**Under-rack transport robot for central stores**

**Who and why**
- Public hospital groups and utilities run central stores where staff push loaded racks by hand. They want a driverless vehicle that drives under a rack, raises it, carries it and sets it down.
- They buy by tender: each number below is checked at acceptance, and their own technicians do the repairs.

**Load and racks**
- Payload 500 kg, its centre up to 100 mm off the middle and 1.2 m above the floor.
- Rack underside is flat, painted and 335 mm above the floor. Lift stroke 60 mm, in 5 s at most.
- Rack legs stand 920 mm apart both ways. The whole robot must pass between them.

**Driving**
- At least 1.1 m/s laden.
- Turns on the spot, without a rack, in a 1.2 m aisle.
- Braking distance 1.0 m at most, laden, from full speed.
- Concrete floors, uneven by up to 5 mm under a wheel.
- 8 hours on a charge. The stores' chargers are 48 V.

**Safety**
- Driverless truck rules (ISO 3691-4).
- Detects people in its path, including a person lying on the floor.
- No finger reaches the lift from outside, at any height of the load.
- A dead robot under a loaded rack can be lowered and pushed out by hand.

**Environment and handling**
- Dry indoor stores, IP20.
- 250 kg at most, the limit of the workshop hoists.

**Making**
- 200 a year.
- The maker is a sheet-metal and machine shop. This volume doesn't pay for press tools for large covers, and a small crew does all the welding and fitting.

# The design

**What the brief asks in numbers**

- I allow 200 kg for the robot, so 700 kg rolls. With about 33 kg of plate and carrier, the lift raises 533 kg, or 5.2 kN.
- The racks leave 335 mm. I set the lowered top at 305 mm: 30 mm to drive under, and 30 mm of air under the rack's feet after a 60 mm stroke.
- The worst load is tall and off centre. It decides the braking rate, the wheel layout and the lift's links.

**Decisions**

1. **Drive wheels in the middle.** Two driven wheels at x = 0 turn the robot about its own centre. The rounded corners sweep a 1,020 mm circle. With the wheels at the rear casters' place, x = -280, the front bumper's ends would sweep 1.5 m, too much for the aisle.

2. **Linked rockers keep the wheels loaded.**
   - Sprung drive wheels are the usual answer. To put 30% of 700 kg on them, the springs must push with 2.06 kN. The empty robot weighs 1.96 kN, so they would lift it off its casters.
   - Instead, each side has two rockers. The front one holds wheel and front caster; the rear one holds the rear caster and presses on the front one through a shackle. By the levers, the driven wheels bear about 0.3 of the weight whether the load lies forward, central or rearward.
   - The front rockers swing 3° each way, which is 10 mm at the wheel.
   - Arms are 12 mm S355, laser cut. They swing on two 42CrMo4 cross axles. At the point of tipping forward, one journal bears half the sprung weight: 3.3 kN on a 27 mm lever gives 58 MPa at its 25 mm root.

3. **Braking follows from the tall load.** Moments about the front axle, with 500 kg lying 100 mm forward, lift the rear casters at about 1.5 m/s². In reverse the front casters lift at about 1.05. I set the ramp to 0.9 m/s², and the robot only creeps backwards, at 0.3 m/s. At the wheels' static share of 0.31, and without help from rolling drag, the ramp asks a tyre friction of 0.9 / (0.31 × 9.81) = 0.30.

4. **Wheel drives.** A 400 W servo motor with a 20:1 planetary gearbox turns each 160 mm wheel at 150 rpm, or 1.26 m/s. The pair gives 2 × 23 N m / 0.08 m = 580 N. Rolling takes about 140 N at 2% of the weight, so the rest accelerates. Twice the rated torque would put 47 N m on gearboxes rated for 44, so the drives are limited to 44 N m. That alone would still start the laden robot at (2 × 44 / 0.08 - 140) / 700 = 1.4 m/s², and a forward start lifts the front casters at 1.05, as a reverse stop does. So the drives also limit every start to 0.9 m/s². The motors' tails stand 42 mm apart, so each can be drawn off its 30 mm shaft.

5. **Cranks lift the plate.**
   - A scissor with 400 mm arms, starting at 10°, needs 5.2 kN / tan 10° = 30 kN of push. Four cranks of 30 mm throw with 115 mm links need no more than about 2.3 kN in one link, with the load 100 mm off centre; a stop with the tall load raised makes it about 2.8 kN.
   - At top dead centre the load stands straight on the links and asks no torque. The dead centres also end the stroke, so an overrun can't jam it.
   - The rated load needs 163 N m. Motor, 125:1 gearbox and 3:1 gears could give more; the drive limits them to 250 N m, 320 at peak. That puts 107 N m on a gearbox rated for 125.
   - The stroke takes half a turn: 187.5 motor turns at 3,000 rpm, or 3.75 s.

6. **One motor, two shafts, one chain.** A 10B roller chain keeps the rear shaft in step. If 77% of the load lies on the rear cranks, it pulls 125 N m / 45.7 mm = 2.7 kN, against a breaking load of about 22 kN. Four 20 mm posts in self-aligning guides take the side loads; the links alone set the tilt, so chain wear can't cramp the guides.

7. **A welded chassis that needs no machining afterwards.** A 6 mm floor and two 8 mm webs, all S355, are cut, bored and tapped loose, then tenoned and welded. Welding moves bores, so the lift shafts run in self-aligning bearings, and bearings and guides on the left side float 1 mm each way. The gear centres can't float: one bored plate, hanging on the gear's own hub, sets their 95 mm.

8. **Closing the gap under a raised plate.** The 8 mm aluminium plate carries 3 mm of rubber, which grips painted racks without scratching them. Two folded aprons and two bellows hang under its edge. The aprons are 82 mm deep and still reach the frame's underside at full stroke.

9. **Stopping and rescue.** Stop buttons, bumpers and scanners report to a safety controller. The drives brake first, then lose torque, and spring brakes hold. A key frees the wheel brakes from a reserve battery. The lift is wound down against its brake with a 6 mm hexagon key through the left side, in 188 turns at most.

**How it is made, at 200 a year**

- Chassis, arms, brackets: laser cut, tapped, welded. Flat outlines with tenons and steps locate themselves.
- Covers: laser-cut strips of DC01, 1.5 and 2 mm, rolled at the corners and welded to flat rings. No press tool is needed.
- Carrier: sawn flat bar, welded, then bored and reamed.
- Shafts and pins: turned, with seats ground where bushes run. Cranks: milled, both bores in one set-up.
- Wheel tread: polyurethane moulded on the hub. The speaker's bezel is printed in nylon.
- Bought: motors, gearboxes, casters, chain, bearings, guides, bellows, battery, drives, sensors and controls.

**Leads**

- The harness runs down the middle through two grommets and along the sides in forks, 20 mm clear of chain and gear.
- Motor leads have loops for the rockers; the rack sensors' leads have one for the stroke.
- All the shell's leads part at one plug, at the front edge of the hatch.

**Assembly and service**

1. Weld and paint the chassis; fit buffers, axles and power tray while it is open.
2. Build each side's rockers with drive and wheel, slide them on the axles, add casters.
3. Fit skirt, charge contacts and control tray.
4. Drop both lift shafts into the webs' slots; fit bearings and cranks, and close the chain with all keyways upright.
5. Add carrier, links, switches and scanners.
6. Lower the wired shell, join its plug, add top frame and plate.
7. Slide in the battery from the rear and shut its door.

For service, the plate comes off at any height: three screws from above hold it, and eight in the open slot hold its bellows. Under it lie the hatch and four M10 threads for eye bolts.

**Check against the brief**

| Target | Verdict |
|---|---|
| 500 kg, off centre and tall | To be tested: by calculation all casters stay down at 0.9 m/s², but with little to spare in reverse stops and forward starts, where they lift at 1.05 |
| Stroke 60 mm in 5 s | Met: 60 mm, 3.75 s plus ramps |
| Under 335 mm racks | Met: 305 mm |
| Between legs 920 mm apart | Met: 836 mm long over bumpers, 785 mm wide over the buttons |
| 1.1 m/s | Met forwards: 1.26 m/s; whether 0.3 m/s will do backwards, the buyer must still say |
| 1.2 m aisle | Met: 1.02 m |
| Braking 1.0 m | 0.88 m at 0.9 m/s², which takes 630 N. The motors, held to 1 N m, brake with 500 N, and rolling drag must bring the rest; without it, 1.1 m. So to be tested laden, and that limit raised if the drag is too small |
| 5 mm uneven floor | Met for the drive wheels, which have 10 mm each way; casters to be tested |
| 8 hours | **Missed** in steady laden driving: 1,440 Wh allows 180 W on average, and 140 N at 1.26 m/s takes 176 W at the wheels alone, before losses and controls. So it hangs on how long the robot stands or runs empty: before release the buyer must name that share, and a larger battery be sized by it, at a cost in room and weight |
| 48 V charging | Met for the voltage; whether the stores' chargers suit the socket and the lithium battery is to be checked |
| ISO 3691-4 | Not met while a person lying on the floor goes unseen; the rest to be assessed |
| Person lying on the floor | **Missed**: the scanners look out between 231 and 253 mm. Only the bumpers and the front camera, which isn't part of the safety circuit, meet such a person. Before release, safety scanners at front and rear must look out well below 200 mm, the thickness of the standard's lying test body, and be proved with it, also beside the robot, where its corners sweep in a turn; they cost room and openings in the covers |
| No finger in the lift; IP20 | **Missed** from below: the wheel wells stay open, and the skirt leaves 25 mm above the floor. ISO 13857 asks 850 mm behind such a slot; the links turn within 200 mm. They need guards inside the wells. IP20 is to be tested on the electrical units themselves, and the interface board needs a cover |
| Dead robot released | Met for lowering; the force to push it, with the gearboxes turning along, is to be tested |
| 250 kg | About 200 kg, to be weighed |
| 200 a year, small crew | No press tools; the hours of welding and fitting per robot are still to be worked out |

**Weak spots**

- Reverse travel is slow, because a tall load tips sooner that way.
- Each side's three wheels follow the floor, but a twist between the sides must be taken by the chassis' flexibility, and a caster may go light. That is open until the twist from 5 mm under one wheel is worked out; if a caster lifts, one cross axle must be free to tilt.

None of the changes due before release is in the model yet: it still has the 1,440 Wh battery, the scanners that look out between 231 and 253 mm, the unguarded wells and the bare interface board.

design.py (build123d, millimetres) builds the pieces and their assembly, and ends with product, the parts list, where each made piece names the folder of its shop programs. Its other words: bodies: what moves as one, the first standing still; joins: how the copies of a body hold; joints: a tree, each at 0 in the pose drawn; stops: copies that meet at the end of a range; loops: pins that close a linkage; couples: gears, screws, belts and cables; rolls: how it runs on the floor; cables: drawn only; order: each copy with the way it comes from, and how far; show: about six seconds of the product at work; along: threaded on before the wire is fixed; slings: cloth or cord fast to two bodies; carries: the load of its use; yearly: how many are made in a year; spec: the ratings, loads, sizes and flows of such a product; drives: what moves each axis; tools: tool points with their payload. Part 1 of 4:

FILE: design.py
"""Jacking warehouse AGV for 500 kg: two driven wheels and four casters on linked rockers, and a plate that four cranks raise by 60.
+x is the front, with window and lamps; -y is the side with the controls."""
import math
from functools import cache

from build123d import *


# ---- Skin
SIDE, CORNER = 780, 100
HALF = SIDE / 2
CLEARANCE, SKIRT_TOP, BODY_LOW, BODY_TOP, FRAME_LOW, HEIGHT = 25, 96, 102, 222, 272, 305
SHEET, THIN_SHEET = 2, 1.5
LEDGE_W = 18
NECK_SIDE, NECK_CORNER = 610, 90  # closes the slot behind the scanners
HATCH_LONG, HATCH_X, HATCH_Y, HATCH_R, EAR_R = 301, 252, 228, 24, 4  # cross-shaped opening of deck and soffit, half sizes
RIB_L, RIB_Y = 300, 320  # ribs under the frame's tongues
SHELL_RIB_W = 14  # a flat inside the lower edge of the shell's front and sides
SOFFIT_T = 3  # it bears 1000 N on the frame's edge
RIM_H = HEIGHT - FRAME_LOW - SHEET - SOFFIT_T
TAB_W, TAB_L, TAB_T, TAB_AT, TAB_SCREW = 30, 36, 3, (210, 120), 26  # the skirt's tabs, along the sides and the ends
TAB_HOLE, POST_HOLE = 7, 8  # oversize, so that the welded covers can be set to even gaps
OPENING, OPENING_R, PLATE_GAP = 700, 62, 4
NOTCH_MOUTH, NOTCH_DEPTH, NOTCH_ANGLE = 420, 47, 60
PLATE_T, FACING_T = 8, 3
PLATE_INSET = 25  # a finger's room (ISO 13854) between the metal plate and the frame; only the facing's soft lip comes nearer
PLATE_SCREWS, PLATE_SINK_D = [(22, 0), (-83, -266), (83, -266)], 11  # they go in from above, so that the plate comes off at any height
PLATE_SINK = 4  # their heads stay 1 under the facing's top
DOWEL_D, DOWEL_L, DOWEL_OUT, DOWEL_Y, DOWEL_HOLE = 8, 20, 7, -100, 8.3  # two dowels centre the plate
APRON_L, APRON_H, APRON_Y = 460, 82, OPENING / 2 - PLATE_GAP - NOTCH_DEPTH  # flush with the roots of the notches, and lapping the bellows' ends
APRON_FOOT, APRON_SCREW_IN, APRON_SCREW_X = 20, 13, (-210, -70, 70, 210)
BELLOWS_IN, BELLOWS_DEEP, BELLOWS_FOLDS, BELLOWS_FRAME = 1, 12, 4, 1.5  # from the metal plate's edge
BELLOWS_FOOT_W, BELLOWS_FOOT_T, BELLOWS_SCREW_X, BELLOWS_SCREW_Y = 16, 3, 250, 130  # the strip that holds it to the soffit
SENSOR_Y, SENSOR_HOLE, SENSOR_LUG_W, SENSOR_LUG_T, SENSOR_LUG_Z = 110, 18, 24, 6, 280  # rack sensors stand on the carrier and look through the facing
WINDOW, WINDOW_Z, WINDOW_SCREWS = (130, 74), 170, (152, 71)
PANE, PANE_T, DISPLAY_T = (166, 86), 3, 28
GASKET_T, PANE_SPACER_D, PANE_SPACER_L = 3, 6, 2  # the foam is squeezed by a third, down to the spacers
PANE_BACK = THIN_SHEET + PANE_SPACER_L + PANE_T
LAMP_D, LAMP_RISE, LAMP_Y, LAMP_Z = 46, 8, 185, 152
CAMERA_W, CAMERA_LOW, CAMERA_PROUD = 76, 53, 3
CAMERA_DEEP, CAMERA_SCREW_Y, CAMERA_SCREW_Z = 30, 20, 74
BUMPER_L, BUMPER_H, BUMPER_OUT, RAIL_T, BUMPER_NOSE = 570, 25, 28, 10, 7
RAIL_BACK, RAIL_WALL, RAIL_MOUTH, RAIL_BARB, RAIL_SCREWS, BUMPER_LEAD, LEAD_HOLE = 4, 2, 15, 0.8, (-240, -80, 80, 240), 198, 8
SPEAKER_X, SPEAKER_Z, BEZEL_D, GRILLE_D, SPEAKER_SCREWS = -206, 162, 90, 65, 76
BEZEL_RISE, BEZEL_FLANGE, BEZEL_T = 1.5, 96, 3  # the flange lies behind the shell
RECESS, RECESS_Z, RECESS_DEEP = (168, 80), 155, 20
RECESS_RIM = RECESS_DEEP + SHEET - THIN_SHEET
CONTROLS = {"stop": (-58, 19), "gauge": (0, 15), "reset": (60, 19), "pendant": (-58, -20), "usb": (0, -20), "key": (58, -15)}  # from the recess's middle
PANEL_HOLE, BARREL = 22.3, 22  # IEC 60947-5-1 panel hole, M22 x 1.5
SCANNER_AT, SCANNER_D, LIDAR_D = 325, 90, 68
LIDAR_SLOT, LIDAR_SLOT_AT = (105, 80), 320
MASK_W, MASK_BACK, MASK_HOLE = 100, 70, 72  # the guard under a lidar's slot
SCANNER_H, SCANNER_SCREWS, SCANNER_PLUG = 99, 40, 16
HOOD_SCREWS, HOOD_SCREW_D = 78, 4  # the circle of sunk heads on the safety scanner's base
REAR_Y, REAR_Z = (205, 262), 180
REAR_STOP, RELEASE, *ANTENNAS_AT = [(side * y, REAR_Z) for side in (1, -1) for y in REAR_Y]  # on the rear face, as one sees it
SIDE_STOP, POCKET = (-230, 168), (80, 64)  # a third stop button, sunk in the left side near the front corner
PLUG_HOLE, WINDING_HOLE, WINDING_KEY = 12, 10, 6  # a long hexagon key goes through the left side and web into the lift motor's shaft
DOOR_W, DOOR_LOW, DOOR_GAP, DOOR_T, DOOR_SCREW_Z = 344, 51, 1, 3, (115, 200)  # the battery's opening in skirt and shell
DOOR_POST_T, DOOR_POST_Y, DOOR_POST_NOTCH = 3, (157, 285), 7  # the plates behind the shell's two ends
BAY_REAR = THIN_SHEET + DOOR_POST_T - HALF
CHARGE_Y, CHARGE_Z, CHARGE_BLOCK, CHARGE_T, CHARGE_SCREW, CHARGE_GAP = 215, 70, (64, 30), 12, 24, 1.5  # a pole on each side of the door
CHARGE_BOSS, CHARGE_BOSS_L, CHARGE_IN, CHARGE_SOCKET = 26, 8, 10, (272, 72)
CHARGE_POST_END, CHARGE_POST_TOP, CHARGE_POST_T, LEAD_ARCH = 251, 92, 6, 16  # the chassis takes the charger's push
CONTACT_D, CONTACT_H, CONTACT_L, CONTACT_HOLE, CONTACT_CHAMFER, CONTACT_NUT = 24, 4, 32, 8.2, 0.8, 4
TERMINAL_W, TERMINAL_T, TERMINAL_REACH, TERMINAL_TUBE = 12.5, 2, 20.75, 6.8  # ring terminal 10 mm2, M8

# ---- Chassis
FLOOR_T, FLOOR_PLAY = 6, 1
FLOOR_TOP = CLEARANCE + FLOOR_T
WEB_Y, WEB_T, WEB_TOP, WEB_END, WEB_FOOT, WEB_FRONT, WEB_REAR = 230, 8, 232, 305, 202, 228, 215
TENON_X, TENON_L, TENON_H, TENON_PLAY = 130, 40, 5, 0.2  # the webs stand in slots of the floor
WEB_OUT = WEB_Y + WEB_T
ARCH_W, ARCH_TOP, WELL_W, WELL_Y, CASTER_WELL = 112, 140, 180, 240, 148  # room for gearbox, wheel and casters
WELL_R, ARCH_R = 24, 12  # wide corners: the floor ties the webs' arches here
BULKHEAD_T, BULKHEAD_TOP, GROMMET_Z, GROMMET_D = 6, 100, 120, 40
BULKHEAD_X, RING_X, RING_D, RING_STEM = (154, -WEB_FOOT), -40, 60, 30  # rear faces of the bulkheads and of the harness ring
LUG_T, LUG_X, LUG_Y, LUG_Z = 10, 280, 250, 153
LUG_BACK = LUG_Y - WEB_OUT
LIFTING_X, LIFTING_REACH = 262, 26  # four M10 threads for eye bolts DIN 580, under the plate
CORNER_SCREW_X, CORNER_SCREW_Y, BRACKET_T = 15, 27, 4

# ---- Running gear
WHEEL_D, WHEEL_W, WHEEL_Y, TREAD_T = 160, 50, 290, 8
AXLE_Z = WHEEL_D / 2
HUB_RECESS_D, HUB_L = 116, 32
ARM_Y, ARM_T, ARM_HEAD, ARM_TOP, ARM_LOW = 246, 12, 48, 48.5, 34
# On each side a front and a rear rocker carry a caster each, and both lean on the drive wheel: the front one holds it, the rear one presses on it through a shackle.
# The rated 500 kg may lie 100 off centre and 1200 high, or 150 off and 900 high: they lift a pair of casters at 1.5 m/s2 in a forward stop, and at 1.05 in reverse,
# where it only creeps, at 0.3 m/s.
FRONT_PIVOT_X, REAR_PIVOT_X, ROCKER_SWING = 200, -178, 3  # 10 each way at the wheel
AXLE_D, PIVOT_D, ROCKER_HUB_D, ROCKER_HUB_L, ROCKER_HUB_Y, ROCKER_HUB_PLAY = 30, 25, 45, 50, 244, 0.4
SHACKLE_X, SHACKLE_Z, SHACKLE_L, SHACKLE_EYE = 35, 57, 36, 14  # its lower pin from the wheel's axis, its pitch, and the arms' metal round a pin
SHACKLE_W, SHACKLE_T, SHACKLE_GAP, SHACKLE_SEAT = 24, 4, 13, 10  # two plates pressed on two shouldered pins
NOSE_END, NOSE_BUFFER_X = 62, 45  # the rear rocker's front end, and the buffer above it
KEEPER, KEEPER_T, KEEPER_SLOT, KEEPER_BITE, KEEPER_SCREW_X, KEEPER_SCREW_Z = (56, 20), 5, 5.5, 4, 18, 23  # axle holder after DIN 15058
FRONT_CASTER_X, REAR_CASTER_X, CASTER_Y, CASTER_H, CASTER_D, CASTER_TRAIL, PAD, PAD_T = 305, -280, ARM_Y + ARM_T / 2, 100, 75, 25, (88, 108), 10
CASTER_PLATE, CASTER_PLATE_T, CASTER_SCREWS = (85, 105), 6, (60, 80)  # castor top plate 105 x 85, holes 80 x 60
BUFFER_D, BUFFER_H, CASTER_BUFFER_H = 20, 15, 20
WASHER_D, WASHER_T = 38, 6  # shaft end washers
MOTOR_SIDE, MOTOR_L, MOTOR_PILOT, MOTOR_PCD, MOTOR_SHAFT, MOTOR_PLUGS, MOTOR_PLUG_TOP = 60, 132, 50, 70, 14, {"motor": 60, "brake": 90, "encoder": 120}, 42  # 60 mm servo flange
WHEEL_GEARBOX = dict(ratio=20, body=70, length=93, flange=84, screws=64, hole=8, pilot=60, pilot_l=ARM_T, collar=35, shoulder=19, shaft=25, shaft_l=31, key=(8, 7, 25))  # it leaves 42 between the motors, so that each can be drawn
LIFT_GEARBOX = dict(ratio=125, body=88, length=125, flange=90, screws=72, hole=6.6, pilot=70, pilot_l=10, collar=35, shoulder=21, shaft=22, shaft_l=26, key=(6, 6, 22))
CLAMP_D, CLAMP_X, CLAMP_Z, CLAMP_SEAT = 36, 11.5, 11, 5  # the gearboxes' clamping hub and its screw
MOTOR_NM, MOTOR_RPM = 1.27, 3000  # 400 W

# ---- Lift
THROW, LINK_L, SHAFT_Z = 30, 115, 185
STROKE = 2 * THROW
CHAIN_PITCH, CHAIN_ROLLER, CHAIN_INSIDE, CHAIN_INNER, CHAIN_PIN, CHAIN_W, CHAIN_H = 15.875, 10.16, 9.65, 13.28, 5.08, 19.6, 14.73  # ISO 606 10B-1
SPROCKET_N, CHAIN_RUN, CHAIN_Y, SPROCKET_T, SPROCKET_L = 18, 22, 174, 9.1, 30  # teeth, and pitches between the shafts
SPROCKET_R = CHAIN_PITCH / 2 / math.sin(math.pi / SPROCKET_N)
SHAFT_X = CHAIN_RUN * CHAIN_PITCH / 2
SHAFT_BAR, SHAFT_D, BOSS_D = 40, 35, 62  # shaft, its seats for gear and sprockets, and their hubs
BEARING_BORE, BEARING_D, BEARING_W, BEARING_Y = 30, 62, 20, 217  # 2206, self-aligning, since the webs are bored before they are welded
HOUSING_D, HOUSING_FLANGE, HOUSING_T, HOUSING_LIP, HOUSING_LIP_D, HOUSING_SCREWS, SHAFT_SLOT = 74, 104, 6, 4, 56, 62, 32
BEARING_FLOAT = 1  # each way in the left housings, for the welded webs' spacing
CRANK_Y, CRANK_T, CRANK_R, CRANK_TIP_R, SPACER_D, SPACER_BORE = 246, 25, 27, 18, 38, 30.2
SHAFT_END = CRANK_Y + CRANK_T + 4
LINK_Y, LINK_T, LINK_W, PIN_D, PIN_COLLAR, PIN_PRESS = 277, 12, 32, 16, 22, 0.03
CRANK_PIN_PLAY, CARRIER_PIN_PLAY = 0.5, 1.2  # on each side of a link
CRANK_KEY, GEAR_KEY, SPROCKET_KEY = (8, 7, 22), (10, 8, 40), (10, 8, 25)  # DIN 6885 A
KEY_DEPTHS = {6: (3.5, 2.8), 8: (4, 3.3), 10: (5, 3.3)}  # DIN 6885: in the shaft, in the hub
MODULE, GEAR_N, PINION_N, BACKLASH = 2.5, 57, 19, 0.1
# The gear case hangs on the gear's two hubs: its inner plate alone sets the centre distance, and the motor wall takes only its torque.
CASE_Y, CASE_T, CASE_HEAD, CASE_EYE, CASE_LEG, CASE_PLAY = 110, LIFT_GEARBOX["pilot_l"], 47, 42, 17, 0.06
PILLARS, PILLAR_AF, PILLAR_L, PILLAR_THREAD = [(0, 58), (0, -58), (0, -110)], 20, 40, 14  # from the pinion's axis; the last lies in the wall's slot
GEAR_W, PINION_W, GEAR_HUB, GEAR_L = 25, 27, 13, 2 * CASE_T + PILLAR_L
GEAR_Y = GEAR_HUB - CASE_Y - GEAR_L
CENTRES = MODULE * (GEAR_N + PINION_N) / 2
PINION_X = SHAFT_X - CENTRES
WALL_W, WALL_T, WALL_TOP, WALL_LOW, WALL_PLAY = 70, 10, 92, 58, 0.3
GUIDE_X, GUIDE_Z, POST_D, POST_SOCKET, POST_PRESS, POST_VENT = 96, 218, 20, 17, 0.04, 3
POST_OVERRUN = 23  # the washers' room under the guides at top dead centre, where the winding key passes
GUIDE_EAR = (64, 60)  # the web behind a guide
GUIDE_H, GUIDE_W, GUIDE_L, GUIDE_T, GUIDE_WING, GUIDE_D, GUIDE_LB, GUIDE_SCREWS = 21, 54, 50, 39, 33, 30, 30, 40  # plain pillow block 20
GUIDE_PLAY, GUIDE_FLOAT = 0.12, 1  # the left guides float so far each way, for the welded webs' spacing
BAR_W, BAR_T, SIDE_BAR_Y, END_BAR_X, CARRIER_L = 40, 20, 234, 215, 490  # the carrier's flat bars
POST_THREAD = 20  # depth
CARRIER_TOP = HEIGHT - FACING_T - PLATE_T
PIN_Z = SHAFT_Z - THROW + LINK_L
POST_Y, POST_LOW, POST_TOP = WEB_Y - GUIDE_H, GUIDE_Z - GUIDE_L / 2 - STROKE - POST_OVERRUN, CARRIER_TOP - BAR_T + POST_SOCKET
SWITCH_Z = [POST_LOW - WASHER_T / 2 + rise for rise in (0, STROKE)]  # the switches look at the washer under a guide post
SWITCH_GAP = 2  # their faces lie flush with the web, out of the washer's way when the load splays the posts
SENSOR_L, SENSOR_SUNK = 45, 0.5  # under the facing: the rack never bears on a sensor
SHOE, SHOE_SCREW_X, TENSIONER_T, TENSIONER_W, TENSIONER_SCREW_Z = (60, 24, 15), 14, 3, 50, 210
SHOE_Z = SHAFT_Z + SPROCKET_R + CHAIN_H / 2 + 0.02
TENSIONER_REACH, TENSIONER_DROP, TENSIONER_TAIL, SHOE_THREAD = WEB_Y - CHAIN_Y + 14, SHOE_Z + SHOE[2] - TENSIONER_SCREW_Z, 15, 12
TENSIONER_SLOT, TENSIONER_TRAVEL = 30, 20  # the shoe sinks so far, and takes up 2.8 of chain

# ---- Electrics
BATTERY, BATTERY_LOW, BATTERY_PLUG_D, BATTERY_PLUG_L = (176, 310, 160), 53, 28, 15  # it slides out to the rear, which unplugs it
SOCKET_FLANGE, SOCKET_T, SOCKET_L, SOCKET_SCREW = (70, 44), 5, 20, 28  # the battery's socket in the rear bulkhead
BATTERY_X = BULKHEAD_X[1] - SOCKET_T - BATTERY[0] / 2
BAY_Y, BAY_T, BAY_TOP, BAY_STEP, BAY_THREAD = BATTERY[1] / 2 + 1, 10, BATTERY_LOW + BATTERY[2] + 0.5, (-268, -250), 14  # the walls beside it
RUNNER_Y, STRAP_X, STRAP_W, STRAP_T = 55, -285, 25, 3
DOOR_PAD, DOOR_PAD_T, DOOR_PAD_Z = (280, 25), 8, (80, 185)  # foam, squeezed by a third, keeps it in its socket
TRAY_T, FOOT_T = 6, 3
TRAY_TOP = FLOOR_TOP + TRAY_T
POWER_TRAY, POWER_TRAY_X, POWER_TRAY_SCREWS = (116, 434), -104, [(x, y) for y in (205, -110) for x in (-48, 48)]  # between the rear axle and the motors
CONTROL_TRAY, CONTROL_TRAY_X, CONTROL_TRAY_SCREWS = (134, 344), 283, [(-60, -35), (60, 101), (-60, 101), (60, -164)]
DRIVES = [(POWER_TRAY_X, y) for y in (38, -38, 95)]  # left wheel, right wheel, lift
CONTACTORS = [(POWER_TRAY_X + x, -150) for x in (-38, 0, 38)]  # K1 and K2 for the drives, K3 for charging
FUSE_AT, CHARGE_FUSE_AT, BLOCK_AT, CONVERTER_AT, PRECHARGE_AT = (-133, -202), (-75, -202), (-76, -82), (POWER_TRAY_X, 158), (-134, -82)
FLOOR_UNITS = {"imu": (97, 0), "reserve": (97, -68), "brakes": (97, 70), "chopper": (97, 135)}  # on the floor, under the lift's motor
COMPUTER_AT, SAFETY_AT, BOARD_AT = (283, -100), (278, 139), (268, 35)
FEET = {"drive": 51, "contactor": 24, "fuse": 23, "block": 24, "converter": 51, "precharge": 22, "imu": 24, "reserve": 45, "brakes": 45, "chopper": 45,
        "computer": 59, "safety": 55}  # each unit's two screws from its middle
BOARD, BOARD_T, BOARD_SCREWS, STANDOFF_H = (100, 120), 1.6, (90, 110), 10
BOARD_PLUGS = {"supply": (-42, -39), "drives": (-42, -23), "battery": (-42, -8), "charge": (-42, 5), "rack 1": (-42, 17), "rack 2": (-42, 30), "rack 3": (-42, 43),
               "gauge": (42, -41), "key": (42, -27), "speaker": (42, -16), "right lamp": (42, -5), "left lamp": (42, 6),
               "computer": (0, -52), "safety": (0, 52)}
LANE = 350  # the chassis' harness runs along each side, one cable above the other
DECK_LANE, DECK_CORNER, DECK_LANE_Z, DECK_PITCH = 326, 243, 206, 6  # the shell's harness hangs under the deck, three cables wide and high
CLIP_X, CLIP_Y, CLIP_ROOM = (-220, 140, 220), 190, 20
RADIO_AT, RADIO_CASE, SHELL_SOCKET_AT, SHELL_SOCKET, DECK_SCREW = (-130, 338), (74, 70, 26), (DECK_LANE, -60), (40, 70, 30), 25  # under the deck
PLUG_NOSE, PLUG_HOOD, PLUG_BARB = (12, 56, 20), (30, 62, 24), 0.5  # all the shell's leads part at one plug, at the hatch's front edge
FORK_X, FORK_W, FORK_T, FORK_TOP, FORK_SLOT, FORK_DEEP, FORK_THREAD = (-120, 262), 24, 10, 154, 8, 58, 14
EYE_Y, EYE_Z, EYE_SLOT, EYE_H = 30, 243, 16, 45  # two eyes under the carrier hold the rack sensors' leads clear of the shaft
CAMERA_FOOT, CAMERA_BRACKET_W, CAMERA_BRACKET_TOP = 32, 60, 88

# ---- Standard parts
CLEAR = {3: 3.4, 4: 4.5, 5: 5.5, 6: 6.6, 8: 9}  # ISO 273 clearance holes
PITCH = {3: 0.5, 4: 0.7, 5: 0.8, 6: 1, 8: 1.25, 10: 1.5}
WASHERS = {5: (5.3, 10, 1), 6: (6.4, 12, 1.6), 8: (8.4, 16, 1.6)}  # ISO 7089: bore, outside, thickness
HEX_KEY = {3: 2.5, 4: 3, 5: 4, 6: 5, 8: 6}
SUNK_HEAD = 2.24  # ISO 10642 head, in thread diameters
CIRCLIPS = {16: (1, 3.7, 2.2, 1.7, 15.2), 25: (1.2, 4.4, 3, 2, 23.9), 30: (1.5, 5, 3.5, 2, 28.6), 35: (1.5, 5.6, 3.9, 2.5, 33)}  # DIN 471: thickness, lug, width, plier hole, groove
BORE_CLIP_T, BORE_CLIP_LUG, BORE_CLIP_B, BORE_CLIP_GROOVE = 2, 7.3, 5.5, 65  # DIN 472 62 x 2
PIVOT_BUSH, LINK_BUSH, CASE_BUSH = (25, 28, 21.5, 35), (16, 18, 12, 24), (50, 55, 12.5, 65)  # ISO 3547 flanged bushes: bore, seat, length, flange
SHACKLE_BUSH = (12, 14, 12)  # ISO 3547 plain bush: bore, seat, length
RUNNING, SLIP, AXLE_PLAY, END_PLAY, LEAD_IN = 0.04, 0.02, 0.25, 0.2, 0.5  # clearances on a shaft's diameter and length; chamfers

SIDES = (1, -1)  # left, right
CORNERS = [(1, 1), (1, -1), (-1, 1), (-1, -1)]  # front left, front right, rear left, rear right
UP = (Align.CENTER, Align.CENTER, Align.MIN)
DOWN = (Align.CENTER, Align.CENTER, Align.MAX)


def square(pitch, across=None):
    return [(i * pitch / 2, j * (across or pitch) / 2) for i, j in CORNERS]


def feet(unit, x=0, y=0):
    """Along x; the contactors stand across."""
    return [(x, y + s * FEET[unit]) if unit == "contactor" else (x + s * FEET[unit], y) for s in (-1, 1)]


# Screw patterns that two pieces share
TABS = [Rot(0, 0, turn) * Pos(HALF - TAB_SCREW, side * TAB_AT[turn % 180 == 0]) for turn in (0, 90, 180, 270) for side in SIDES]
FRAME_POSTS = square(2 * LUG_X, 2 * LUG_Y)
CASTER_PLACES = [(x, s * CASTER_Y) for x in (FRONT_CASTER_X, REAR_CASTER_X) for s in SIDES]
TENONS = square(2 * TENON_X, 2 * WEB_Y + WEB_T)
GUIDE_POSTS = square(2 * GUIDE_X, 2 * POST_Y)
PLATE_THREADS = [(x, s * (APRON_Y - APRON_SCREW_IN)) for s in SIDES for x in APRON_SCREW_X]
BELLOWS_MIDDLE = OPENING / 2 - PLATE_INSET - BELLOWS_FOOT_W / 2
BELLOWS_THREADS = [(x, s * y) for x, y in ((BELLOWS_MIDDLE, BELLOWS_SCREW_Y), (BELLOWS_SCREW_X, BELLOWS_MIDDLE)) for s in SIDES]
BELLOWS_SCREWS = [(e * x, y) for e in SIDES for x, y in BELLOWS_THREADS]
RACK_SENSORS = [(0, -SIDE_BAR_Y - BAR_T - LUG_BACK), *((e * (GUIDE_X + BAR_W / 2 + LUG_BACK), SENSOR_Y) for e in SIDES)]
PIVOTS = [(x, AXLE_Z) for x in (FRONT_PIVOT_X, REAR_PIVOT_X)]
KEEPER_THREADS = [*((FRONT_PIVOT_X + s * KEEPER_SCREW_X, AXLE_Z + KEEPER_SCREW_Z) for s in SIDES), *((REAR_PIVOT_X + KEEPER_SCREW_Z, AXLE_Z + s * KEEPER_SCREW_X) for s in SIDES)]
SHACKLE_PINS = [(SHACKLE_X, SHACKLE_Z), (SHACKLE_X, SHACKLE_Z + SHACKLE_L)]
PLATE_DOWELS = [(e * END_BAR_X, DOWEL_Y) for e in SIDES]
SOCKET_THREADS = [(s * SOCKET_SCREW, GROMMET_Z) for s in SIDES]
STRAP_SCREWS = [(0, s * (BAY_Y + BAY_T / 2)) for s in SIDES]
DOOR_SCREWS = [(y, z) for _, y in STRAP_SCREWS for z in DOOR_SCREW_Z]
CHARGE_SCREWS = [(s * CHARGE_SCREW, 0) for s in SIDES]
DECK_SCREWS = [(x, y + s * DECK_SCREW) for x, y in (RADIO_AT, SHELL_SOCKET_AT) for s in SIDES]
TRAY_SCREWS = [(POWER_TRAY_X + x, y) for x, y in POWER_TRAY_SCREWS] + [(CONTROL_TRAY_X + x, y) for x, y in CONTROL_TRAY_SCREWS]
POWER_FEET = [*(p for at in DRIVES for p in feet("drive", *at)), *(p for at in CONTACTORS for p in feet("contactor", *at)),
              *feet("fuse", *FUSE_AT), *feet("fuse", *CHARGE_FUSE_AT), *feet("block", *BLOCK_AT), *feet("converter", *CONVERTER_AT), *feet("precharge", *PRECHARGE_AT)]
CONTROL_FEET = [*feet("computer", *COMPUTER_AT), *feet("safety", *SAFETY_AT)]
FLOOR_FEET = [p for name, at in FLOOR_UNITS.items() for p in feet(name, *at)]
CAMERA_FEET = [(HALF - CAMERA_DEEP - CAMERA_FOOT + 10, side * CAMERA_SCREW_Y) for side in SIDES]
STANDOFFS = [(BOARD_AT[0] + x, BOARD_AT[1] + y) for x, y in square(*BOARD_SCREWS)]
FLOOR_THREADS = {5: [(tab.position.X, tab.position.Y) for tab in TABS] + TRAY_SCREWS, 4: FLOOR_FEET}
FORKS = [(x, s * LANE) for s in SIDES for x in FORK_X]
CARRIER_PINS = [(s * SHAFT_X, PIN_Z - CARRIER_TOP) for s in SIDES]
SHAFT_BORES = [(s * SHAFT_X, SHAFT_Z) for s in SIDES]
WEB_THREADS = {5: [(x + u, z + v) for x, z in SHAFT_BORES for u, v in square(HOUSING_SCREWS)],
               6: [*KEEPER_THREADS, *((s * SHOE_SCREW_X, TENSIONER_SCREW_Z) for s in SIDES)]}
WEB_GUIDE_HOLES = [(s * GUIDE_X + u, GUIDE_Z + v) for s in SIDES for u, v in square(GUIDE_SCREWS)]
WEB_SWITCHES = [(-GUIDE_X, SWITCH_Z[0]), (GUIDE_X, SWITCH_Z[1])]  # lowered and raised, each clear of the rockers
CORNER_LUG_THREADS = [(0, 0), (-CORNER_SCREW_X, CORNER_SCREW_Y), (CORNER_SCREW_X, CORNER_SCREW_Y)]
POWER_THREADS = [(x - POWER_TRAY_X, y) for x, y in POWER_FEET]
CONTROL_THREADS = {4: [(x - CONTROL_TRAY_X, y) for x, y in CONTROL_FEET + CAMERA_FEET], 3: [(x - CONTROL_TRAY_X, y) for x, y in STANDOFFS]}
SCANNER_Z = LUG_Z + LUG_T + BRACKET_T
BUMPER_Z = CLEARANCE + BUMPER_H / 2
PIVOT_CLIP_Y = ROCKER_HUB_Y + ROCKER_HUB_L + (PIVOT_BUSH[1] - PIVOT_BUSH[0]) / 2 + END_PLAY
SPROCKET_SEAT = (CHAIN_Y - SPROCKET_T / 2, CHAIN_Y - SPROCKET_T / 2 + SPROCKET_L)  # shoulder and circlip, from the shaft's middle
GEAR_SEAT = (CASE_Y, CASE_Y + GEAR_L)


# ---- Features that several pieces have
def holes(d, points):
    """Round holes in the sketch that is being drawn."""
    with Locations(*points):
        Circle(d / 2, mode=Mode.SUBTRACT)


def lead_in(d, points, z, way=1):
    """Chamfers the mouths of bores in the face at z, which looks that way along z."""
    with Locations(*[Location((x, y, z), (90 - 90 * way, 0, 0)) for x, y in points]):
        Cone(d / 2 - LEAD_IN, d / 2 + LEAD_IN, 2 * LEAD_IN, align=DOWN, mode=Mode.SUBTRACT)


def turned(profile):
    """Half a section (radius, z), for a revolve about z."""
    with BuildSketch(Plane.XZ) as half:
        with BuildLine():
            Polyline(*profile, close=True)
        make_face()
    return half.sketch


def folded(plane, middle_line, thickness):
    """The section of a sheet that is bent with an inside radius of one thickness."""
    with BuildSketch(plane) as section:
        with BuildLine():
            FilletPolyline(*middle_line, radius=1.5 * thickness)
        trace(line_width=thickness)
    return section.sketch


def band(side, corner, wall):
    with BuildSketch() as ring:
        RectangleRounded(side, side, corner)
        RectangleRounded(side - 2 * wall, side - 2 * wall, corner - wall, mode=Mode.SUBTRACT)
    return ring.sketch


def notched(gap):
    """The frame's opening, or the plate's outline at a gap inside it."""
    edge = OPENING / 2 - gap
    mouth = NOTCH_MOUTH / 2 + gap * math.tan(math.radians(NOTCH_ANGLE / 2))
    root = mouth - NOTCH_DEPTH / math.tan(math.radians(NOTCH_ANGLE))
    with BuildSketch() as outline:
        RectangleRounded(2 * edge, 2 * edge, OPENING_R - gap)
        for s in SIDES:
            Polygon((s * mouth, s * edge), (-s * mouth, s * edge), (-s * root, s * (edge - NOTCH_DEPTH)), (s * root, s * (edge - NOTCH_DEPTH)), align=None, mode=Mode.SUBTRACT)
    return outline.sketch


def hatch():
    """The opening that the lift rises through; its four ears lie on the frame posts."""
    with BuildSketch() as opening:
        RectangleRounded(2 * HATCH_X, 2 * HATCH_LONG, HATCH_R)
        RectangleRounded(2 * HATCH_LONG, 2 * HATCH_Y, HATCH_R)
        fillet([v for v in opening.vertices() if abs(abs(v.X) - HATCH_X) + abs(abs(v.Y) - HATCH_Y) < 0.1], EAR_R)
    return opening.sketch


def hub_keyway(bore, width):
    """A bore's keyway along +x (DIN 6885)."""
    with BuildSketch() as way:
        Rectangle(bore / 2 + KEY_DEPTHS[width][1], width, align=(Align.MIN, Align.CENTER))
    return way.sketch


def shaft_keyway(d, key, z):
    """The floor of a closed keyway on the +x side of a shaft along z."""
    with BuildSketch(Plane.YZ.offset(d / 2 - KEY_DEPTHS[key[0]][0])) as floor:
        with Locations((0, z)):
            SlotOverall(key[2], key[0], rotation=90)
    return floor.sketch


def clip_groove(d, z):
    """The corners of a circlip's groove (DIN 471) that begins at z, in a turned profile."""
    thick, *_, groove = CIRCLIPS[d]
    return [(groove / 2, z), (groove / 2, z + thick + 0.1)]


def involute(teeth):
    """A spur gear's outline, 20 degrees, with a tooth on +x."""
    pitch, pressure = MODULE * teeth / 2, math.radians(20)
    base, root, tip = pitch * math.cos(pressure), pitch - 1.25 * MODULE, pitch + MODULE
    roll = lambda r: math.tan(math.acos(base / r)) - math.acos(base / r)
    half = lambda r: math.degrees((math.pi * MODULE / 2 - BACKLASH) / (2 * pitch) + roll(pitch) - roll(max(r, base)))
    polar = lambda r, a: Vector(r, 0).rotate(Axis.Z, a)
    start = max(base, root)
    radii = [start + (tip - start) * k / 5 for k in range(6)]
    with BuildSketch() as tooth:
        with BuildLine():
            flanks = [Spline(*[polar(r, way * half(r)) for r in radii]) for way in SIDES]
            ThreePointArc(flanks[0] @ 1, (tip, 0), flanks[1] @ 1)
            Polyline(flanks[0] @ 0, polar(root - 1, half(root)), polar(root - 1, -half(root)), flanks[1] @ 0)
        make_face()
    with BuildSketch() as wheel:
        Circle(root)
        with PolarLocations(0, teeth):
            add(tooth.sketch)
    return wheel.sketch


# ---- Chassis: a floor, two webs, two bulkheads and the battery's bay, MIG welded
def make_floor():
    inset = SHEET + FLOOR_PLAY
    with BuildPart() as floor:
        with BuildSketch():
            RectangleRounded(SIDE - 2 * inset, SIDE - 2 * inset, CORNER - inset)
            with Locations((0, HALF), (0, -HALF)):  # open to the side, where the drives go in before the skirt
                RectangleRounded(WELL_W, 2 * (HALF - WELL_Y), WELL_R, mode=Mode.SUBTRACT)
                RectangleRounded(ARCH_W, 2 * (HALF - WEB_Y + WEB_T), ARCH_R, mode=Mode.SUBTRACT)
            holes(CASTER_WELL, CASTER_PLACES)
            with Locations(*TENONS):
                Rectangle(TENON_L + TENON_PLAY, WEB_T + TENON_PLAY, mode=Mode.SUBTRACT)
            for thread, points in FLOOR_THREADS.items():
                holes(thread, points)
        extrude(amount=FLOOR_T)
        with Locations(*[Location((x, y, 0), (180, 0, 0)) for x, y in FORKS]):
            CounterSinkHole(CLEAR[5] / 2, SUNK_HEAD * 5 / 2, FLOOR_T, 90)
    return floor.part


def make_web():
    """Drawn in the robot's x and z. The shafts drop into the slots above their bearing bores."""
    deck = BODY_TOP - SHEET
    with BuildPart() as web:
        with BuildSketch():
            Polygon((-WEB_FOOT, FLOOR_TOP), (WEB_FRONT, FLOOR_TOP), (WEB_FRONT, ARCH_TOP - 30), (WEB_FRONT + 30, ARCH_TOP), (WEB_END, ARCH_TOP), (WEB_END, deck),
                    (240, deck), (228, WEB_TOP), (-228, WEB_TOP), (-240, deck), (-WEB_END, deck), (-WEB_END, ARCH_TOP), (-WEB_REAR - 30, ARCH_TOP),
                    (-WEB_REAR, ARCH_TOP - 30), (-WEB_REAR, AXLE_Z - 5), (-WEB_FOOT, AXLE_Z - 25), align=None)
            with Locations((GUIDE_X, GUIDE_Z), (-GUIDE_X, GUIDE_Z)):
                RectangleRounded(*GUIDE_EAR, 6)
            with Locations((TENON_X, FLOOR_TOP), (-TENON_X, FLOOR_TOP)):
                Rectangle(TENON_L, 2 * TENON_H)
            RectangleRounded(ARCH_W, 2 * ARCH_TOP, 10, mode=Mode.SUBTRACT)
            holes(HOUSING_D, SHAFT_BORES)
            with Locations(*SHAFT_BORES):
                Rectangle(SHAFT_SLOT, HOUSING_D, align=(Align.CENTER, Align.MIN), mode=Mode.SUBTRACT)
            holes(AXLE_D, PIVOTS)
            holes(WINDING_HOLE, [(PINION_X, SHAFT_Z)])
            holes(CLEAR[6], WEB_GUIDE_HOLES)
            for thread, points in WEB_THREADS.items():
                holes(thread, points)
            holes(12, WEB_SWITCHES)  # M12 x 1
        extrude(amount=WEB_T)
        for face in ((WEB_T, 1), (0, -1)):
            lead_in(HOUSING_D, SHAFT_BORES, *face)
            lead_in(AXLE_D, PIVOTS, *face)
    return web.part


def make_bulkhead():
    """Drawn in the robot's y and z, with an eye for the harness or the battery's socket. It sets the webs square and apart."""
    with BuildPart() as bulkhead:
        with BuildSketch():
            with Locations((0, FLOOR_TOP)):
                Rectangle(2 * WEB_Y, BULKHEAD_TOP - FLOOR_TOP, align=(Align.CENTER, Align.MIN))
            with Locations((0, GROMMET_Z - 10)):
                RectangleRounded(GROMMET_D + 30, GROMMET_D + 50, 25)
            holes(GROMMET_D, [(0, GROMMET_Z)])
            holes(4, SOCKET_THREADS)
        extrude(amount=BULKHEAD_T)
    return bulkhead.part


def make_harness_ring():
    """Carries the harness over the wheels' motors."""
    with BuildPart() as ring:
        with BuildSketch():
            with Locations((0, FLOOR_TOP)):
                Rectangle(RING_STEM, GROMMET_Z - FLOOR_TOP, align=(Align.CENTER, Align.MIN))
            with Locations((0, GROMMET_Z)):
                Circle(RING_D / 2)
                Circle(GROMMET_D / 2, mode=Mode.SUBTRACT)
        extrude(amount=BULKHEAD_T)
    return ring.part


def make_motor_wall():
    """The gear case's lowest pillar drops into its slot."""
    slot, top = (PILLAR_AF + WALL_PLAY) / 2, WALL_TOP
    with BuildPart() as wall:
        with BuildSketch() as outline:
            Polygon((0, FLOOR_TOP), (WALL_W / 2, FLOOR_TOP), (WALL_W / 2, top - 10), (WALL_W / 2 - 10, top), (slot + 3, top), (slot, top - 6), (slot, WALL_LOW), (0, WALL_LOW), align=None)
            mirror(about=Plane.YZ)
            fillet([v for v in outline.vertices() if abs(v.Y - WALL_LOW) < 0.1], 5)
        extrude(amount=WALL_T)
    return wall.part


def make_bay_wall():
    """Drawn in the robot's x and z. It guides the battery, and takes the screws of door and strap in its edges."""
    rear, front = BAY_REAR, BULKHEAD_X[1]
    with BuildPart() as wall:
        with BuildSketch():
            Polygon((rear, FLOOR_TOP), (front, FLOOR_TOP), (front, BULKHEAD_TOP), (BAY_STEP[1], BULKHEAD_TOP), (BAY_STEP[0], BAY_TOP), (rear, BAY_TOP), align=None)
            with Locations(((rear + BAY_STEP[0]) / 2, GROMMET_Z)):
                RectangleRounded(70, 120, 20, mode=Mode.SUBTRACT)
        extrude(amount=BAY_T)
        with Locations(*[Location((rear, z, BAY_T / 2), (0, -90, 0)) for z in DOOR_SCREW_Z], Location((STRAP_X, BAY_TOP, BAY_T / 2), (-90, 0, 0))):
            Hole(2.5, BAY_THREAD)  # M5
    return wall.part


def make_battery_runner():
    """Drawn in the robot's x and z, with a ramp at the door."""
    rear, front = BAY_REAR + 1.5, BATTERY_X + BATTERY[0] / 2 - 5
    with BuildPart() as runner:
        with BuildSketch():
            Polygon((rear, FLOOR_TOP), (front, FLOOR_TOP), (front, BATTERY_LOW), (rear + 10, BATTERY_LOW), (rear, BATTERY_LOW - 3), align=None)
        extrude(amount=BAY_T)
    return runner.part


def make_charge_post():
    """Drawn about the contact's axis, +x away from the bay's wall; the safety edge's lead passes through its arch."""
    with BuildPart() as post:
        with BuildSketch() as outline:
            with Locations((BAY_Y + BAY_T - CHARGE_Y, FLOOR_TOP - CHARGE_Z)):
                Rectangle(CHARGE_POST_END - BAY_Y - BAY_T, CHARGE_POST_TOP - FLOOR_TOP, align=(Align.MIN, Align.MIN))
            fillet(outline.vertices().group_by(Axis.X)[-1].sort_by(Axis.Y)[-1], 6)
            with Locations((BUMPER_LEAD - CHARGE_Y, FLOOR_TOP - CHARGE_Z)):
                SlotOverall(2 * LEAD_ARCH, LEAD_ARCH, rotation=90, mode=Mode.SUBTRACT)
            holes(CHARGE_BOSS + 0.5, [(0, 0)])
            holes(4, CHARGE_SCREWS)
        extrude(amount=CHARGE_POST_T)
    return post.part


def make_caster_pad():
    with BuildPart() as pad:
        with BuildSketch():
            RectangleRounded(*PAD, 8)
            holes(8, square(*CASTER_SCREWS))
        extrude(amount=PAD_T)
    return pad.part


def lug(width, reach, tapped, thread=6, back=LUG_BACK, thick=LUG_T):
    """Welded on by the edge that lies back from its origin."""
    with BuildPart() as plate:
        with BuildSketch() as outline:
            with Locations((0, -back)):
                Rectangle(width, back + reach, align=(Align.CENTER, Align.MIN))
            fillet(outline.vertices().group_by(Axis.Y)[-1], 6)
            holes(thread, tapped)
        extrude(amount=thick)
    return plate.part


def make_lug():
    """Takes a frame post, the buffer above a drive wheel, or on the carrier a screw of the plate."""
    return lug(30, 10, [(0, 0)])


def make_corner_lug():
    """Takes a scanner's bracket, and the buffer above the caster."""
    return lug(2 * (WEB_END - LUG_X), CORNER_SCREW_Y + 11, CORNER_LUG_THREADS)


def make_lifting_lug():
    return lug(36, 16, [(0, 0)], 10, LIFTING_REACH)


def make_scanner_bracket():
    """Drawn about the scanner's axis; turned over for the other two corners."""
    x, y = LUG_X - SCANNER_AT, LUG_Y + CORNER_SCREW_Y - SCANNER_AT
    with BuildPart() as bracket:
        with BuildSketch() as outline:
            Polygon((x - 25, y - 11), (x + 25, y - 11), (30, -30), (30, 30), (-30, 30), (x - 25, y + 11), align=None)
            fillet(outline.vertices(), 6)
            holes(CLEAR[6], [(x - CORNER_SCREW_X, y), (x + CORNER_SCREW_X, y)])
            holes(CLEAR[5], square(SCANNER_SCREWS))
            holes(SCANNER_PLUG + 4, [(0, 0)])
        extrude(amount=BRACKET_T)
    return bracket.part


# ---- Rockers and wheels
def pivot_axle_profile():
    """One half, from the middle outward."""
    body, journal = (AXLE_D - AXLE_PLAY) / 2, (PIVOT_D - RUNNING) / 2
    shoulder, end = ROCKER_HUB_Y - (PIVOT_BUSH[1] - PIVOT_BUSH[0]) / 2 - END_PLAY, PIVOT_CLIP_Y + 5
    groove = clip_groove(PIVOT_D, PIVOT_CLIP_Y)
    return [(0, 0), (body, 0), (body, shoulder - LEAD_IN), (body - LEAD_IN, shoulder), (journal, shoulder),
            (journal, groove[0][1]), *groove, (journal, groove[1][1]), (journal, end - 1), (journal - 1, end), (0, end)]


def make_pivot_axle():
    with BuildPart() as axle:
        revolve(turned(pivot_axle_profile()), Axis.Z)
        mirror(about=Plane.XY)
        with Locations((AXLE_D / 2, 0, KEEPER_T / 2 - WEB_Y)):  # slot for the keeper
            Box(2 * KEEPER_BITE, AXLE_D, KEEPER_SLOT, mode=Mode.SUBTRACT)
    return axle.part


def make_axle_keeper():
    """Drawn about the axle's centre."""
    with BuildPart() as keeper:
        with BuildSketch():
            with Locations((0, AXLE_D / 2 - KEEPER_BITE + 0.1)):
                RectangleRounded(*KEEPER, 3, align=(Align.CENTER, Align.MIN))
            holes(CLEAR[6], [(s * KEEPER_SCREW_X, KEEPER_SCREW_Z) for s in SIDES])
        extrude(amount=KEEPER_T)
    return keeper.part


def rocker_arm(side):
    """Drawn about the wheel's axis: gearbox and the shackle's horn at the rear, then the pivot, and the caster in front, its pad welded into the step.
    The screw heads are sunk on the wheel's side."""
    pad, step, tip = CASTER_H + PAD_T - AXLE_Z, FRONT_CASTER_X - PAD[0] / 2, FRONT_CASTER_X + PAD[0] / 2 - 4
    horn = SHACKLE_Z + SHACKLE_EYE
    with BuildPart() as arm:
        with BuildSketch() as outline:
            Polygon((-ARM_HEAD, -ARM_HEAD), (ARM_HEAD, -ARM_HEAD), (90, -ARM_LOW), (FRONT_PIVOT_X + 20, -ARM_LOW), (step, pad - 22), (step, pad), (tip, pad),
                    (tip, pad + 8), (tip - 22, ARM_TOP), (SHACKLE_X + 26, ARM_TOP), (SHACKLE_X + 12, horn), (SHACKLE_X - 12, horn), (SHACKLE_X - 26, ARM_TOP),
                    (-ARM_HEAD, ARM_TOP), align=None)
            fillet([v for v in outline.vertices() if v.X < tip - 1 and abs(v.Y - pad) > 1], 12)
            holes(WHEEL_GEARBOX["pilot"], [(0, 0)])
            holes(ROCKER_HUB_D + ROCKER_HUB_PLAY, [(FRONT_PIVOT_X, 0)])
            holes(SHACKLE_BUSH[1], SHACKLE_PINS[:1])
        extrude(amount=ARM_T)
        lead_in(SHACKLE_BUSH[1], SHACKLE_PINS[:1], ARM_T * (side < 0), -side)
        lead_in(WHEEL_GEARBOX["pilot"], [(0, 0)], ARM_T * (side > 0), side)
        with Locations(*[Location((x, y, ARM_T * (side < 0)), (90 + 90 * side, 0, 0)) for x, y in square(WHEEL_GEARBOX["screws"])]):
            CounterSinkHole(CLEAR[8] / 2, SUNK_HEAD * 8 / 2, ARM_T, 90)
    return arm.part


def make_left_rocker_arm():
    return rocker_arm(1)


def make_right_rocker_arm():
    return rocker_arm(-1)


def make_rear_rocker_arm():
    """Drawn about the wheel's axis: the caster at the rear, its pad welded into the step, then the pivot, and a nose that reaches under the crank and over the wheel's axis."""
    pad, step, tip = CASTER_H + PAD_T - AXLE_Z, REAR_CASTER_X + PAD[0] / 2, REAR_CASTER_X - PAD[0] / 2 + 4
    low, high = (SHACKLE_PINS[1][1] + way * SHACKLE_EYE for way in (-1, 1))
    with BuildPart() as arm:
        with BuildSketch() as outline:
            Polygon((tip, pad), (step, pad), (step, pad - 22), (REAR_PIVOT_X - 16, -ARM_LOW), (REAR_PIVOT_X + 16, -ARM_LOW), (-108, 38), (-52, 61), (SHACKLE_X - 17, low),
                    (NOSE_END, low), (NOSE_END, high), (-75, high), (-160, ARM_TOP), (tip + 22, ARM_TOP), (tip, pad + 8), align=None)
            fillet([v for v in outline.vertices() if v.X > tip + 1 and abs(v.Y - pad) > 1], 12)
            holes(ROCKER_HUB_D + ROCKER_HUB_PLAY, [(REAR_PIVOT_X, 0)])
            holes(SHACKLE_BUSH[1], SHACKLE_PINS[1:])
        extrude(amount=ARM_T)
        for face in ((ARM_T, 1), (0, -1)):
            lead_in(SHACKLE_BUSH[1], SHACKLE_PINS[1:], *face)
    return arm.part


def make_shackle_plate():
    """z = 0 is the face that lies on the pins' shoulders."""
    eyes = [(s * SHACKLE_L / 2, 0) for s in SIDES]
    with BuildPart() as plate:
        with BuildSketch():
            SlotCenterToCenter(SHACKLE_L, SHACKLE_W)
            holes(SHACKLE_SEAT, eyes)
        extrude(amount=SHACKLE_T)
        lead_in(SHACKLE_SEAT, eyes, 0, -1)
    return plate.part


def shackle_pin_profile():
    """One half, from the middle outward."""
    journal, seat, shoulder = (SHACKLE_BUSH[0] - RUNNING) / 2, (SHACKLE_SEAT + PIN_PRESS) / 2, SHACKLE_GAP / 2
    end = shoulder + SHACKLE_T
    return [(0, 0), (journal, 0), (journal, shoulder - 0.2), (journal - 0.2, shoulder), (seat, shoulder), (seat, end - LEAD_IN), (seat - 0.3, end), (0, end)]


def make_shackle_pin():
    with BuildPart() as pin:
        revolve(turned(shackle_pin_profile()), Axis.Z)
        mirror(about=Plane.XY)
    return pin.part


def make_rocker_hub():
    with BuildPart() as hub:
        Cylinder(ROCKER_HUB_D / 2, ROCKER_HUB_L, align=UP)
        Hole(PIVOT_BUSH[1] / 2)
        chamfer(hub.edges().filter_by(GeomType.CIRCLE), 1)
    return hub.part


def make_wheel_hub():
    bore, rim = WHEEL_GEARBOX["shaft"], WHEEL_D - 2 * TREAD_T
    with BuildPart() as hub:
        Cylinder(rim / 2, WHEEL_W, align=UP)
        with Locations((0, 0, HUB_L)):
            Cylinder(HUB_RECESS_D / 2, WHEEL_W, align=UP, mode=Mode.SUBTRACT)
        Hole(bore / 2)
        chamfer(hub.faces().sort_by(Axis.Z)[0].inner_wires().edges(), LEAD_IN)
        extrude(hub_keyway(bore, WHEEL_GEARBOX["key"][0]), HUB_L, mode=Mode.SUBTRACT)
    return hub.part

def make_wheel_tread():
    """Crowned by a degree each way, which is its draft."""
    rim, crown = WHEEL_D / 2 - TREAD_T, WHEEL_D / 2
    edge = crown - WHEEL_W / 2 * math.tan(math.radians(1))
    with BuildPart() as tread:
        revolve(turned([(rim, 0), (edge, 0), (crown, WHEEL_W / 2), (edge, WHEEL_W), (rim, WHEEL_W)]), Axis.Z)
        fillet([e for e in tread.edges().filter_by(GeomType.CIRCLE) if abs(e.radius - edge) < 0.01], 3)
    return tread.part


def make_end_washer():
    with BuildPart() as washer:
        Cylinder(WASHER_D / 2, WASHER_T, align=UP)
        chamfer(washer.edges().sort_by(Axis.Z)[-1], LEAD_IN)
        with Locations((0, 0, WASHER_T)):
            CounterSinkHole(CLEAR[8] / 2, SUNK_HEAD * 8 / 2, counter_sink_angle=90)
    return washer.part


# ---- Lift
def shaft_halves(geared):
    """Each end's way along z, and the seat that it has for a sprocket or the gear."""
    return [(1, SPROCKET_SEAT), (-1, GEAR_SEAT if geared else None)]


def lift_shaft_profile(hub):
    """One half, from the middle outward: a hub's seat between shoulder and circlip, a k6 bearing seat, then the crank's seat with its circlip groove."""
    bar, seat, end = SHAFT_BAR / 2, (BEARING_BORE + 0.01) / 2, (BEARING_BORE - SLIP) / 2
    body, step = SHAFT_D / 2 if hub else bar, BEARING_Y + BEARING_W
    grooved = lambda r, d, z: [(r, z), *clip_groove(d, z), (r, clip_groove(d, z)[1][1])]
    hub_seat = [(bar, hub[0] - LEAD_IN), (bar - LEAD_IN, hub[0]), (body, hub[0]), *grooved(body, SHAFT_D, hub[1])] if hub else []
    return [(0, 0), (bar, 0), *hub_seat, (body, BEARING_Y - LEAD_IN), (body - LEAD_IN, BEARING_Y), (seat, BEARING_Y), (seat, step), (end, step + 1),
            *grooved(end, BEARING_BORE, CRANK_Y + CRANK_T), (end, SHAFT_END - LEAD_IN), (end - LEAD_IN, SHAFT_END), (0, SHAFT_END)]


def shaft_keys(geared):
    """Each keyway: shaft diameter, key, middle."""
    cranks = [(BEARING_BORE, CRANK_KEY, s * (CRANK_Y + CRANK_T / 2 - 0.5)) for s in SIDES]
    return [*cranks, (SHAFT_D, SPROCKET_KEY, sum(SPROCKET_SEAT) / 2), *[(SHAFT_D, GEAR_KEY, -sum(GEAR_SEAT) / 2)] * geared]


def lift_shaft(geared):
    with BuildPart() as shaft:
        for way, hub in shaft_halves(geared):
            revolve(turned([(r, way * z) for r, z in lift_shaft_profile(hub)]), Axis.Z)
        for keyway in shaft_keys(geared):
            extrude(shaft_keyway(*keyway), 10, mode=Mode.SUBTRACT)
    return shaft.part


def make_front_shaft():
    return lift_shaft(True)


def make_rear_shaft():
    return lift_shaft(False)


def bearing_housing(play):
    """z = 0 is the flange's seat on the web; the bearing has that play toward lip and circlip."""
    seat = BEARING_Y - WEB_OUT
    with BuildPart() as housing:
        Cylinder(HOUSING_FLANGE / 2, HOUSING_T, align=UP)
        Cylinder((HOUSING_D - RUNNING) / 2, HOUSING_LIP - seat, align=DOWN)
        chamfer(housing.edges().sort_by(Axis.Z)[0], 1)
        Hole(HOUSING_LIP_D / 2)
        with Locations((0, 0, seat - play)):
            Cylinder(BEARING_D / 2, HOUSING_T - seat + play, align=UP, mode=Mode.SUBTRACT)
        chamfer(housing.faces().sort_by(Axis.Z)[-1].edges(), LEAD_IN)
        with Locations((0, 0, seat + BEARING_W + play)):
            Cylinder(BORE_CLIP_GROOVE / 2, BORE_CLIP_T + 0.15, align=UP, mode=Mode.SUBTRACT)
        with Locations(*[(x, y, HOUSING_T) for x, y in square(HOUSING_SCREWS)]):
            CounterSinkHole(CLEAR[5] / 2, SUNK_HEAD * 5 / 2, HOUSING_T, 90)
    return housing.part


def make_bearing_housing():
    return bearing_housing(0)


def make_floating_housing():
    return bearing_housing(BEARING_FLOAT)


def make_spacer_ring():
    with BuildPart() as ring:
        Cylinder(SPACER_D / 2, CRANK_Y - BEARING_Y - BEARING_W, align=UP)
        Hole(SPACER_BORE / 2)
    return ring.part


def make_crank():
    """The pin stands at -x, the keyway opposite."""
    lean = math.asin((CRANK_R - CRANK_TIP_R) / THROW)
    u, v = -math.sin(lean), math.cos(lean)
    with BuildPart() as crank:
        with BuildSketch():
            with BuildLine():
                hub = ThreePointArc((CRANK_R * u, -CRANK_R * v), (CRANK_R, 0), (CRANK_R * u, CRANK_R * v))
                tip = ThreePointArc((CRANK_TIP_R * u - THROW, CRANK_TIP_R * v), (-THROW - CRANK_TIP_R, 0), (CRANK_TIP_R * u - THROW, -CRANK_TIP_R * v))
                Line(hub @ 1, tip @ 0)
                Line(tip @ 1, hub @ 0)
            make_face()
            holes(BEARING_BORE, [(0, 0)])
            holes(PIN_D, [(-THROW, 0)])
            add(hub_keyway(BEARING_BORE, CRANK_KEY[0]), mode=Mode.SUBTRACT)
        extrude(amount=CRANK_T)
        lead_in(BEARING_BORE, [(0, 0)], 0, -1)
        lead_in(PIN_D, [(-THROW, 0)], CRANK_T)
    return crank.part


def make_link():
    with BuildPart() as link:
        with BuildSketch():
            SlotCenterPoint((LINK_L / 2, 0), (LINK_L, 0), LINK_W)
            holes(LINK_BUSH[1], [(0, 0), (LINK_L, 0)])
        extrude(amount=LINK_T)
        lead_in(LINK_BUSH[1], [(0, 0), (LINK_L, 0)], 0, -1)
    return link.part


def pin_profile(face_y, seat_l, play):
    """z = 0 is the face that the pin is pressed into, face_y from the robot's middle; its collar reaches to the link's bush."""
    seat, journal, collar = (PIN_D + PIN_PRESS) / 2, (PIN_D - RUNNING) / 2, PIN_COLLAR / 2
    shoulder = LINK_Y - face_y - (LINK_BUSH[1] - LINK_BUSH[0]) / 2 - play
    groove = clip_groove(PIN_D, LINK_Y + LINK_T + play - face_y)
    end = groove[1][1] + 2.7
    return [(0, -seat_l), (seat - LEAD_IN, -seat_l), (seat, 1.5 - seat_l), (seat, 0), (collar, 0), (collar, shoulder), (journal, shoulder),
            (journal, groove[0][1]), *groove, (journal, groove[1][1]), (journal, end - LEAD_IN), (journal - LEAD_IN, end), (0, end)]


CRANK_PIN, CARRIER_PIN = (CRANK_Y + CRANK_T, CRANK_T - 1, CRANK_PIN_PLAY), (SIDE_BAR_Y + BAR_T, BAR_T - 1, CARRIER_PIN_PLAY)


def make_crank_pin():
    with BuildPart() as pin:
        revolve(turned(pin_profile(*CRANK_PIN)), Axis.Z)
    return pin.part


def make_carrier_pin():
    with BuildPart() as pin:
        revolve(turned(pin_profile(*CARRIER_PIN)), Axis.Z)
    return pin.part


def gear_hub_profile():
    """Two journals for the gear case, and a collar beside the teeth; z = 0 is the teeth's outer face."""
    journal, low, high = (CASE_BUSH[0] - CASE_PLAY) / 2, -GEAR_HUB, GEAR_L - GEAR_HUB
    collar = high - GEAR_HUB
    return [(0, low), (journal - LEAD_IN, low), (journal, low + LEAD_IN), (journal, 0), (BOSS_D / 2, 0), (BOSS_D / 2, collar), (journal, collar),
            (journal, high - LEAD_IN), (journal - LEAD_IN, high), (0, high)]


def make_gear():
    with BuildPart() as gear:
        extrude(involute(GEAR_N), GEAR_W)
        revolve(turned(gear_hub_profile()), Axis.Z)
        Hole((SHAFT_D + SLIP) / 2)
        lead_in(SHAFT_D + SLIP, [(0, 0)], GEAR_L - GEAR_HUB)
        extrude(hub_keyway(SHAFT_D, GEAR_KEY[0]), GEAR_L, both=True, mode=Mode.SUBTRACT)
    return gear.part


def make_pinion():
    with BuildPart() as pinion:
        extrude(involute(PINION_N), PINION_W)
        Hole(LIFT_GEARBOX["shaft"] / 2)
        chamfer(pinion.faces().sort_by(Axis.Z)[0].inner_wires().edges(), LEAD_IN)
        extrude(hub_keyway(LIFT_GEARBOX["shaft"], LIFT_GEARBOX["key"][0]), PINION_W, mode=Mode.SUBTRACT)
    return pinion.part


CASE_BORES = [(LIFT_GEARBOX["pilot"], 0, 0), (CASE_BUSH[1], CENTRES, 0)]


def make_motor_plate():
    """A side of the gear case, drawn about the pinion's axis. The inner one carries the gearbox."""
    head, leg, eye = CASE_HEAD, CASE_LEG, CASE_EYE
    top, low = PILLARS[0][1] + leg, PILLARS[-1][1] - leg
    with BuildPart() as plate:
        with BuildSketch() as side:
            Polygon((-leg, low), (leg, low), (head, -head - 10), (CENTRES + eye / 2, -eye), (CENTRES + eye, -eye / 2), (CENTRES + eye, eye / 2), (CENTRES + eye / 2, eye),
                    (head, head), (leg, top), (-leg, top), (-head, head), (-head, -head), align=None)
            fillet(side.vertices(), 10)
            for d, *at in CASE_BORES:
                holes(d, [tuple(at)])
            holes(6, square(LIFT_GEARBOX["screws"]))
            holes(CLEAR[8], PILLARS)
        extrude(amount=CASE_T)
        for d, *at in CASE_BORES:
            for face in ((CASE_T, 1), (0, -1)):
                lead_in(d, [at], *face)
    return plate.part


def make_case_pillar():
    with BuildPart() as pillar:
        with BuildSketch():
            RegularPolygon(PILLAR_AF / 2, 6, major_radius=False)
            Circle(3.4, mode=Mode.SUBTRACT)
        extrude(amount=PILLAR_L)
        with Locations((0, 0, PILLAR_L), Location((0, 0, 0), (180, 0, 0))):
            Hole(4, PILLAR_THREAD)  # M8
    return pillar.part


def make_tensioner_bracket():
    """The origin lies on the web's inner face, level with the shoe's top."""
    t, drop = TENSIONER_T, TENSIONER_DROP
    with BuildPart() as bracket:
        extrude(folded(Plane.YZ, [(-TENSIONER_REACH, t / 2), (-t / 2, t / 2), (-t / 2, -drop - TENSIONER_TAIL)], t), TENSIONER_W / 2, both=True)
        with Locations(*[(s * SHOE_SCREW_X, CHAIN_Y - WEB_Y, t) for s in SIDES]):
            Hole(CLEAR[4] / 2, t)
        with BuildSketch(Plane.XZ):
            with Locations(*[(s * SHOE_SCREW_X, TENSIONER_TRAVEL / 2 - drop) for s in SIDES]):
                SlotOverall(TENSIONER_SLOT, CLEAR[6], rotation=90)
        extrude(amount=t, mode=Mode.SUBTRACT)
    return bracket.part


def make_tensioner_shoe():
    """Drawn as seen from the side; it rides on the chain's slack upper run."""
    length, width, high = SHOE
    with BuildPart() as shoe:
        with BuildSketch() as side:
            Rectangle(length, high, align=(Align.CENTER, Align.MIN))
            fillet(side.vertices().group_by(Axis.Y)[0], 10)
        extrude(amount=width)
        with Locations(*[Location((s * SHOE_SCREW_X, high, width / 2), (-90, 0, 0)) for s in SIDES]):
            Hole(2, SHOE_THREAD)  # M4
    return shoe.part
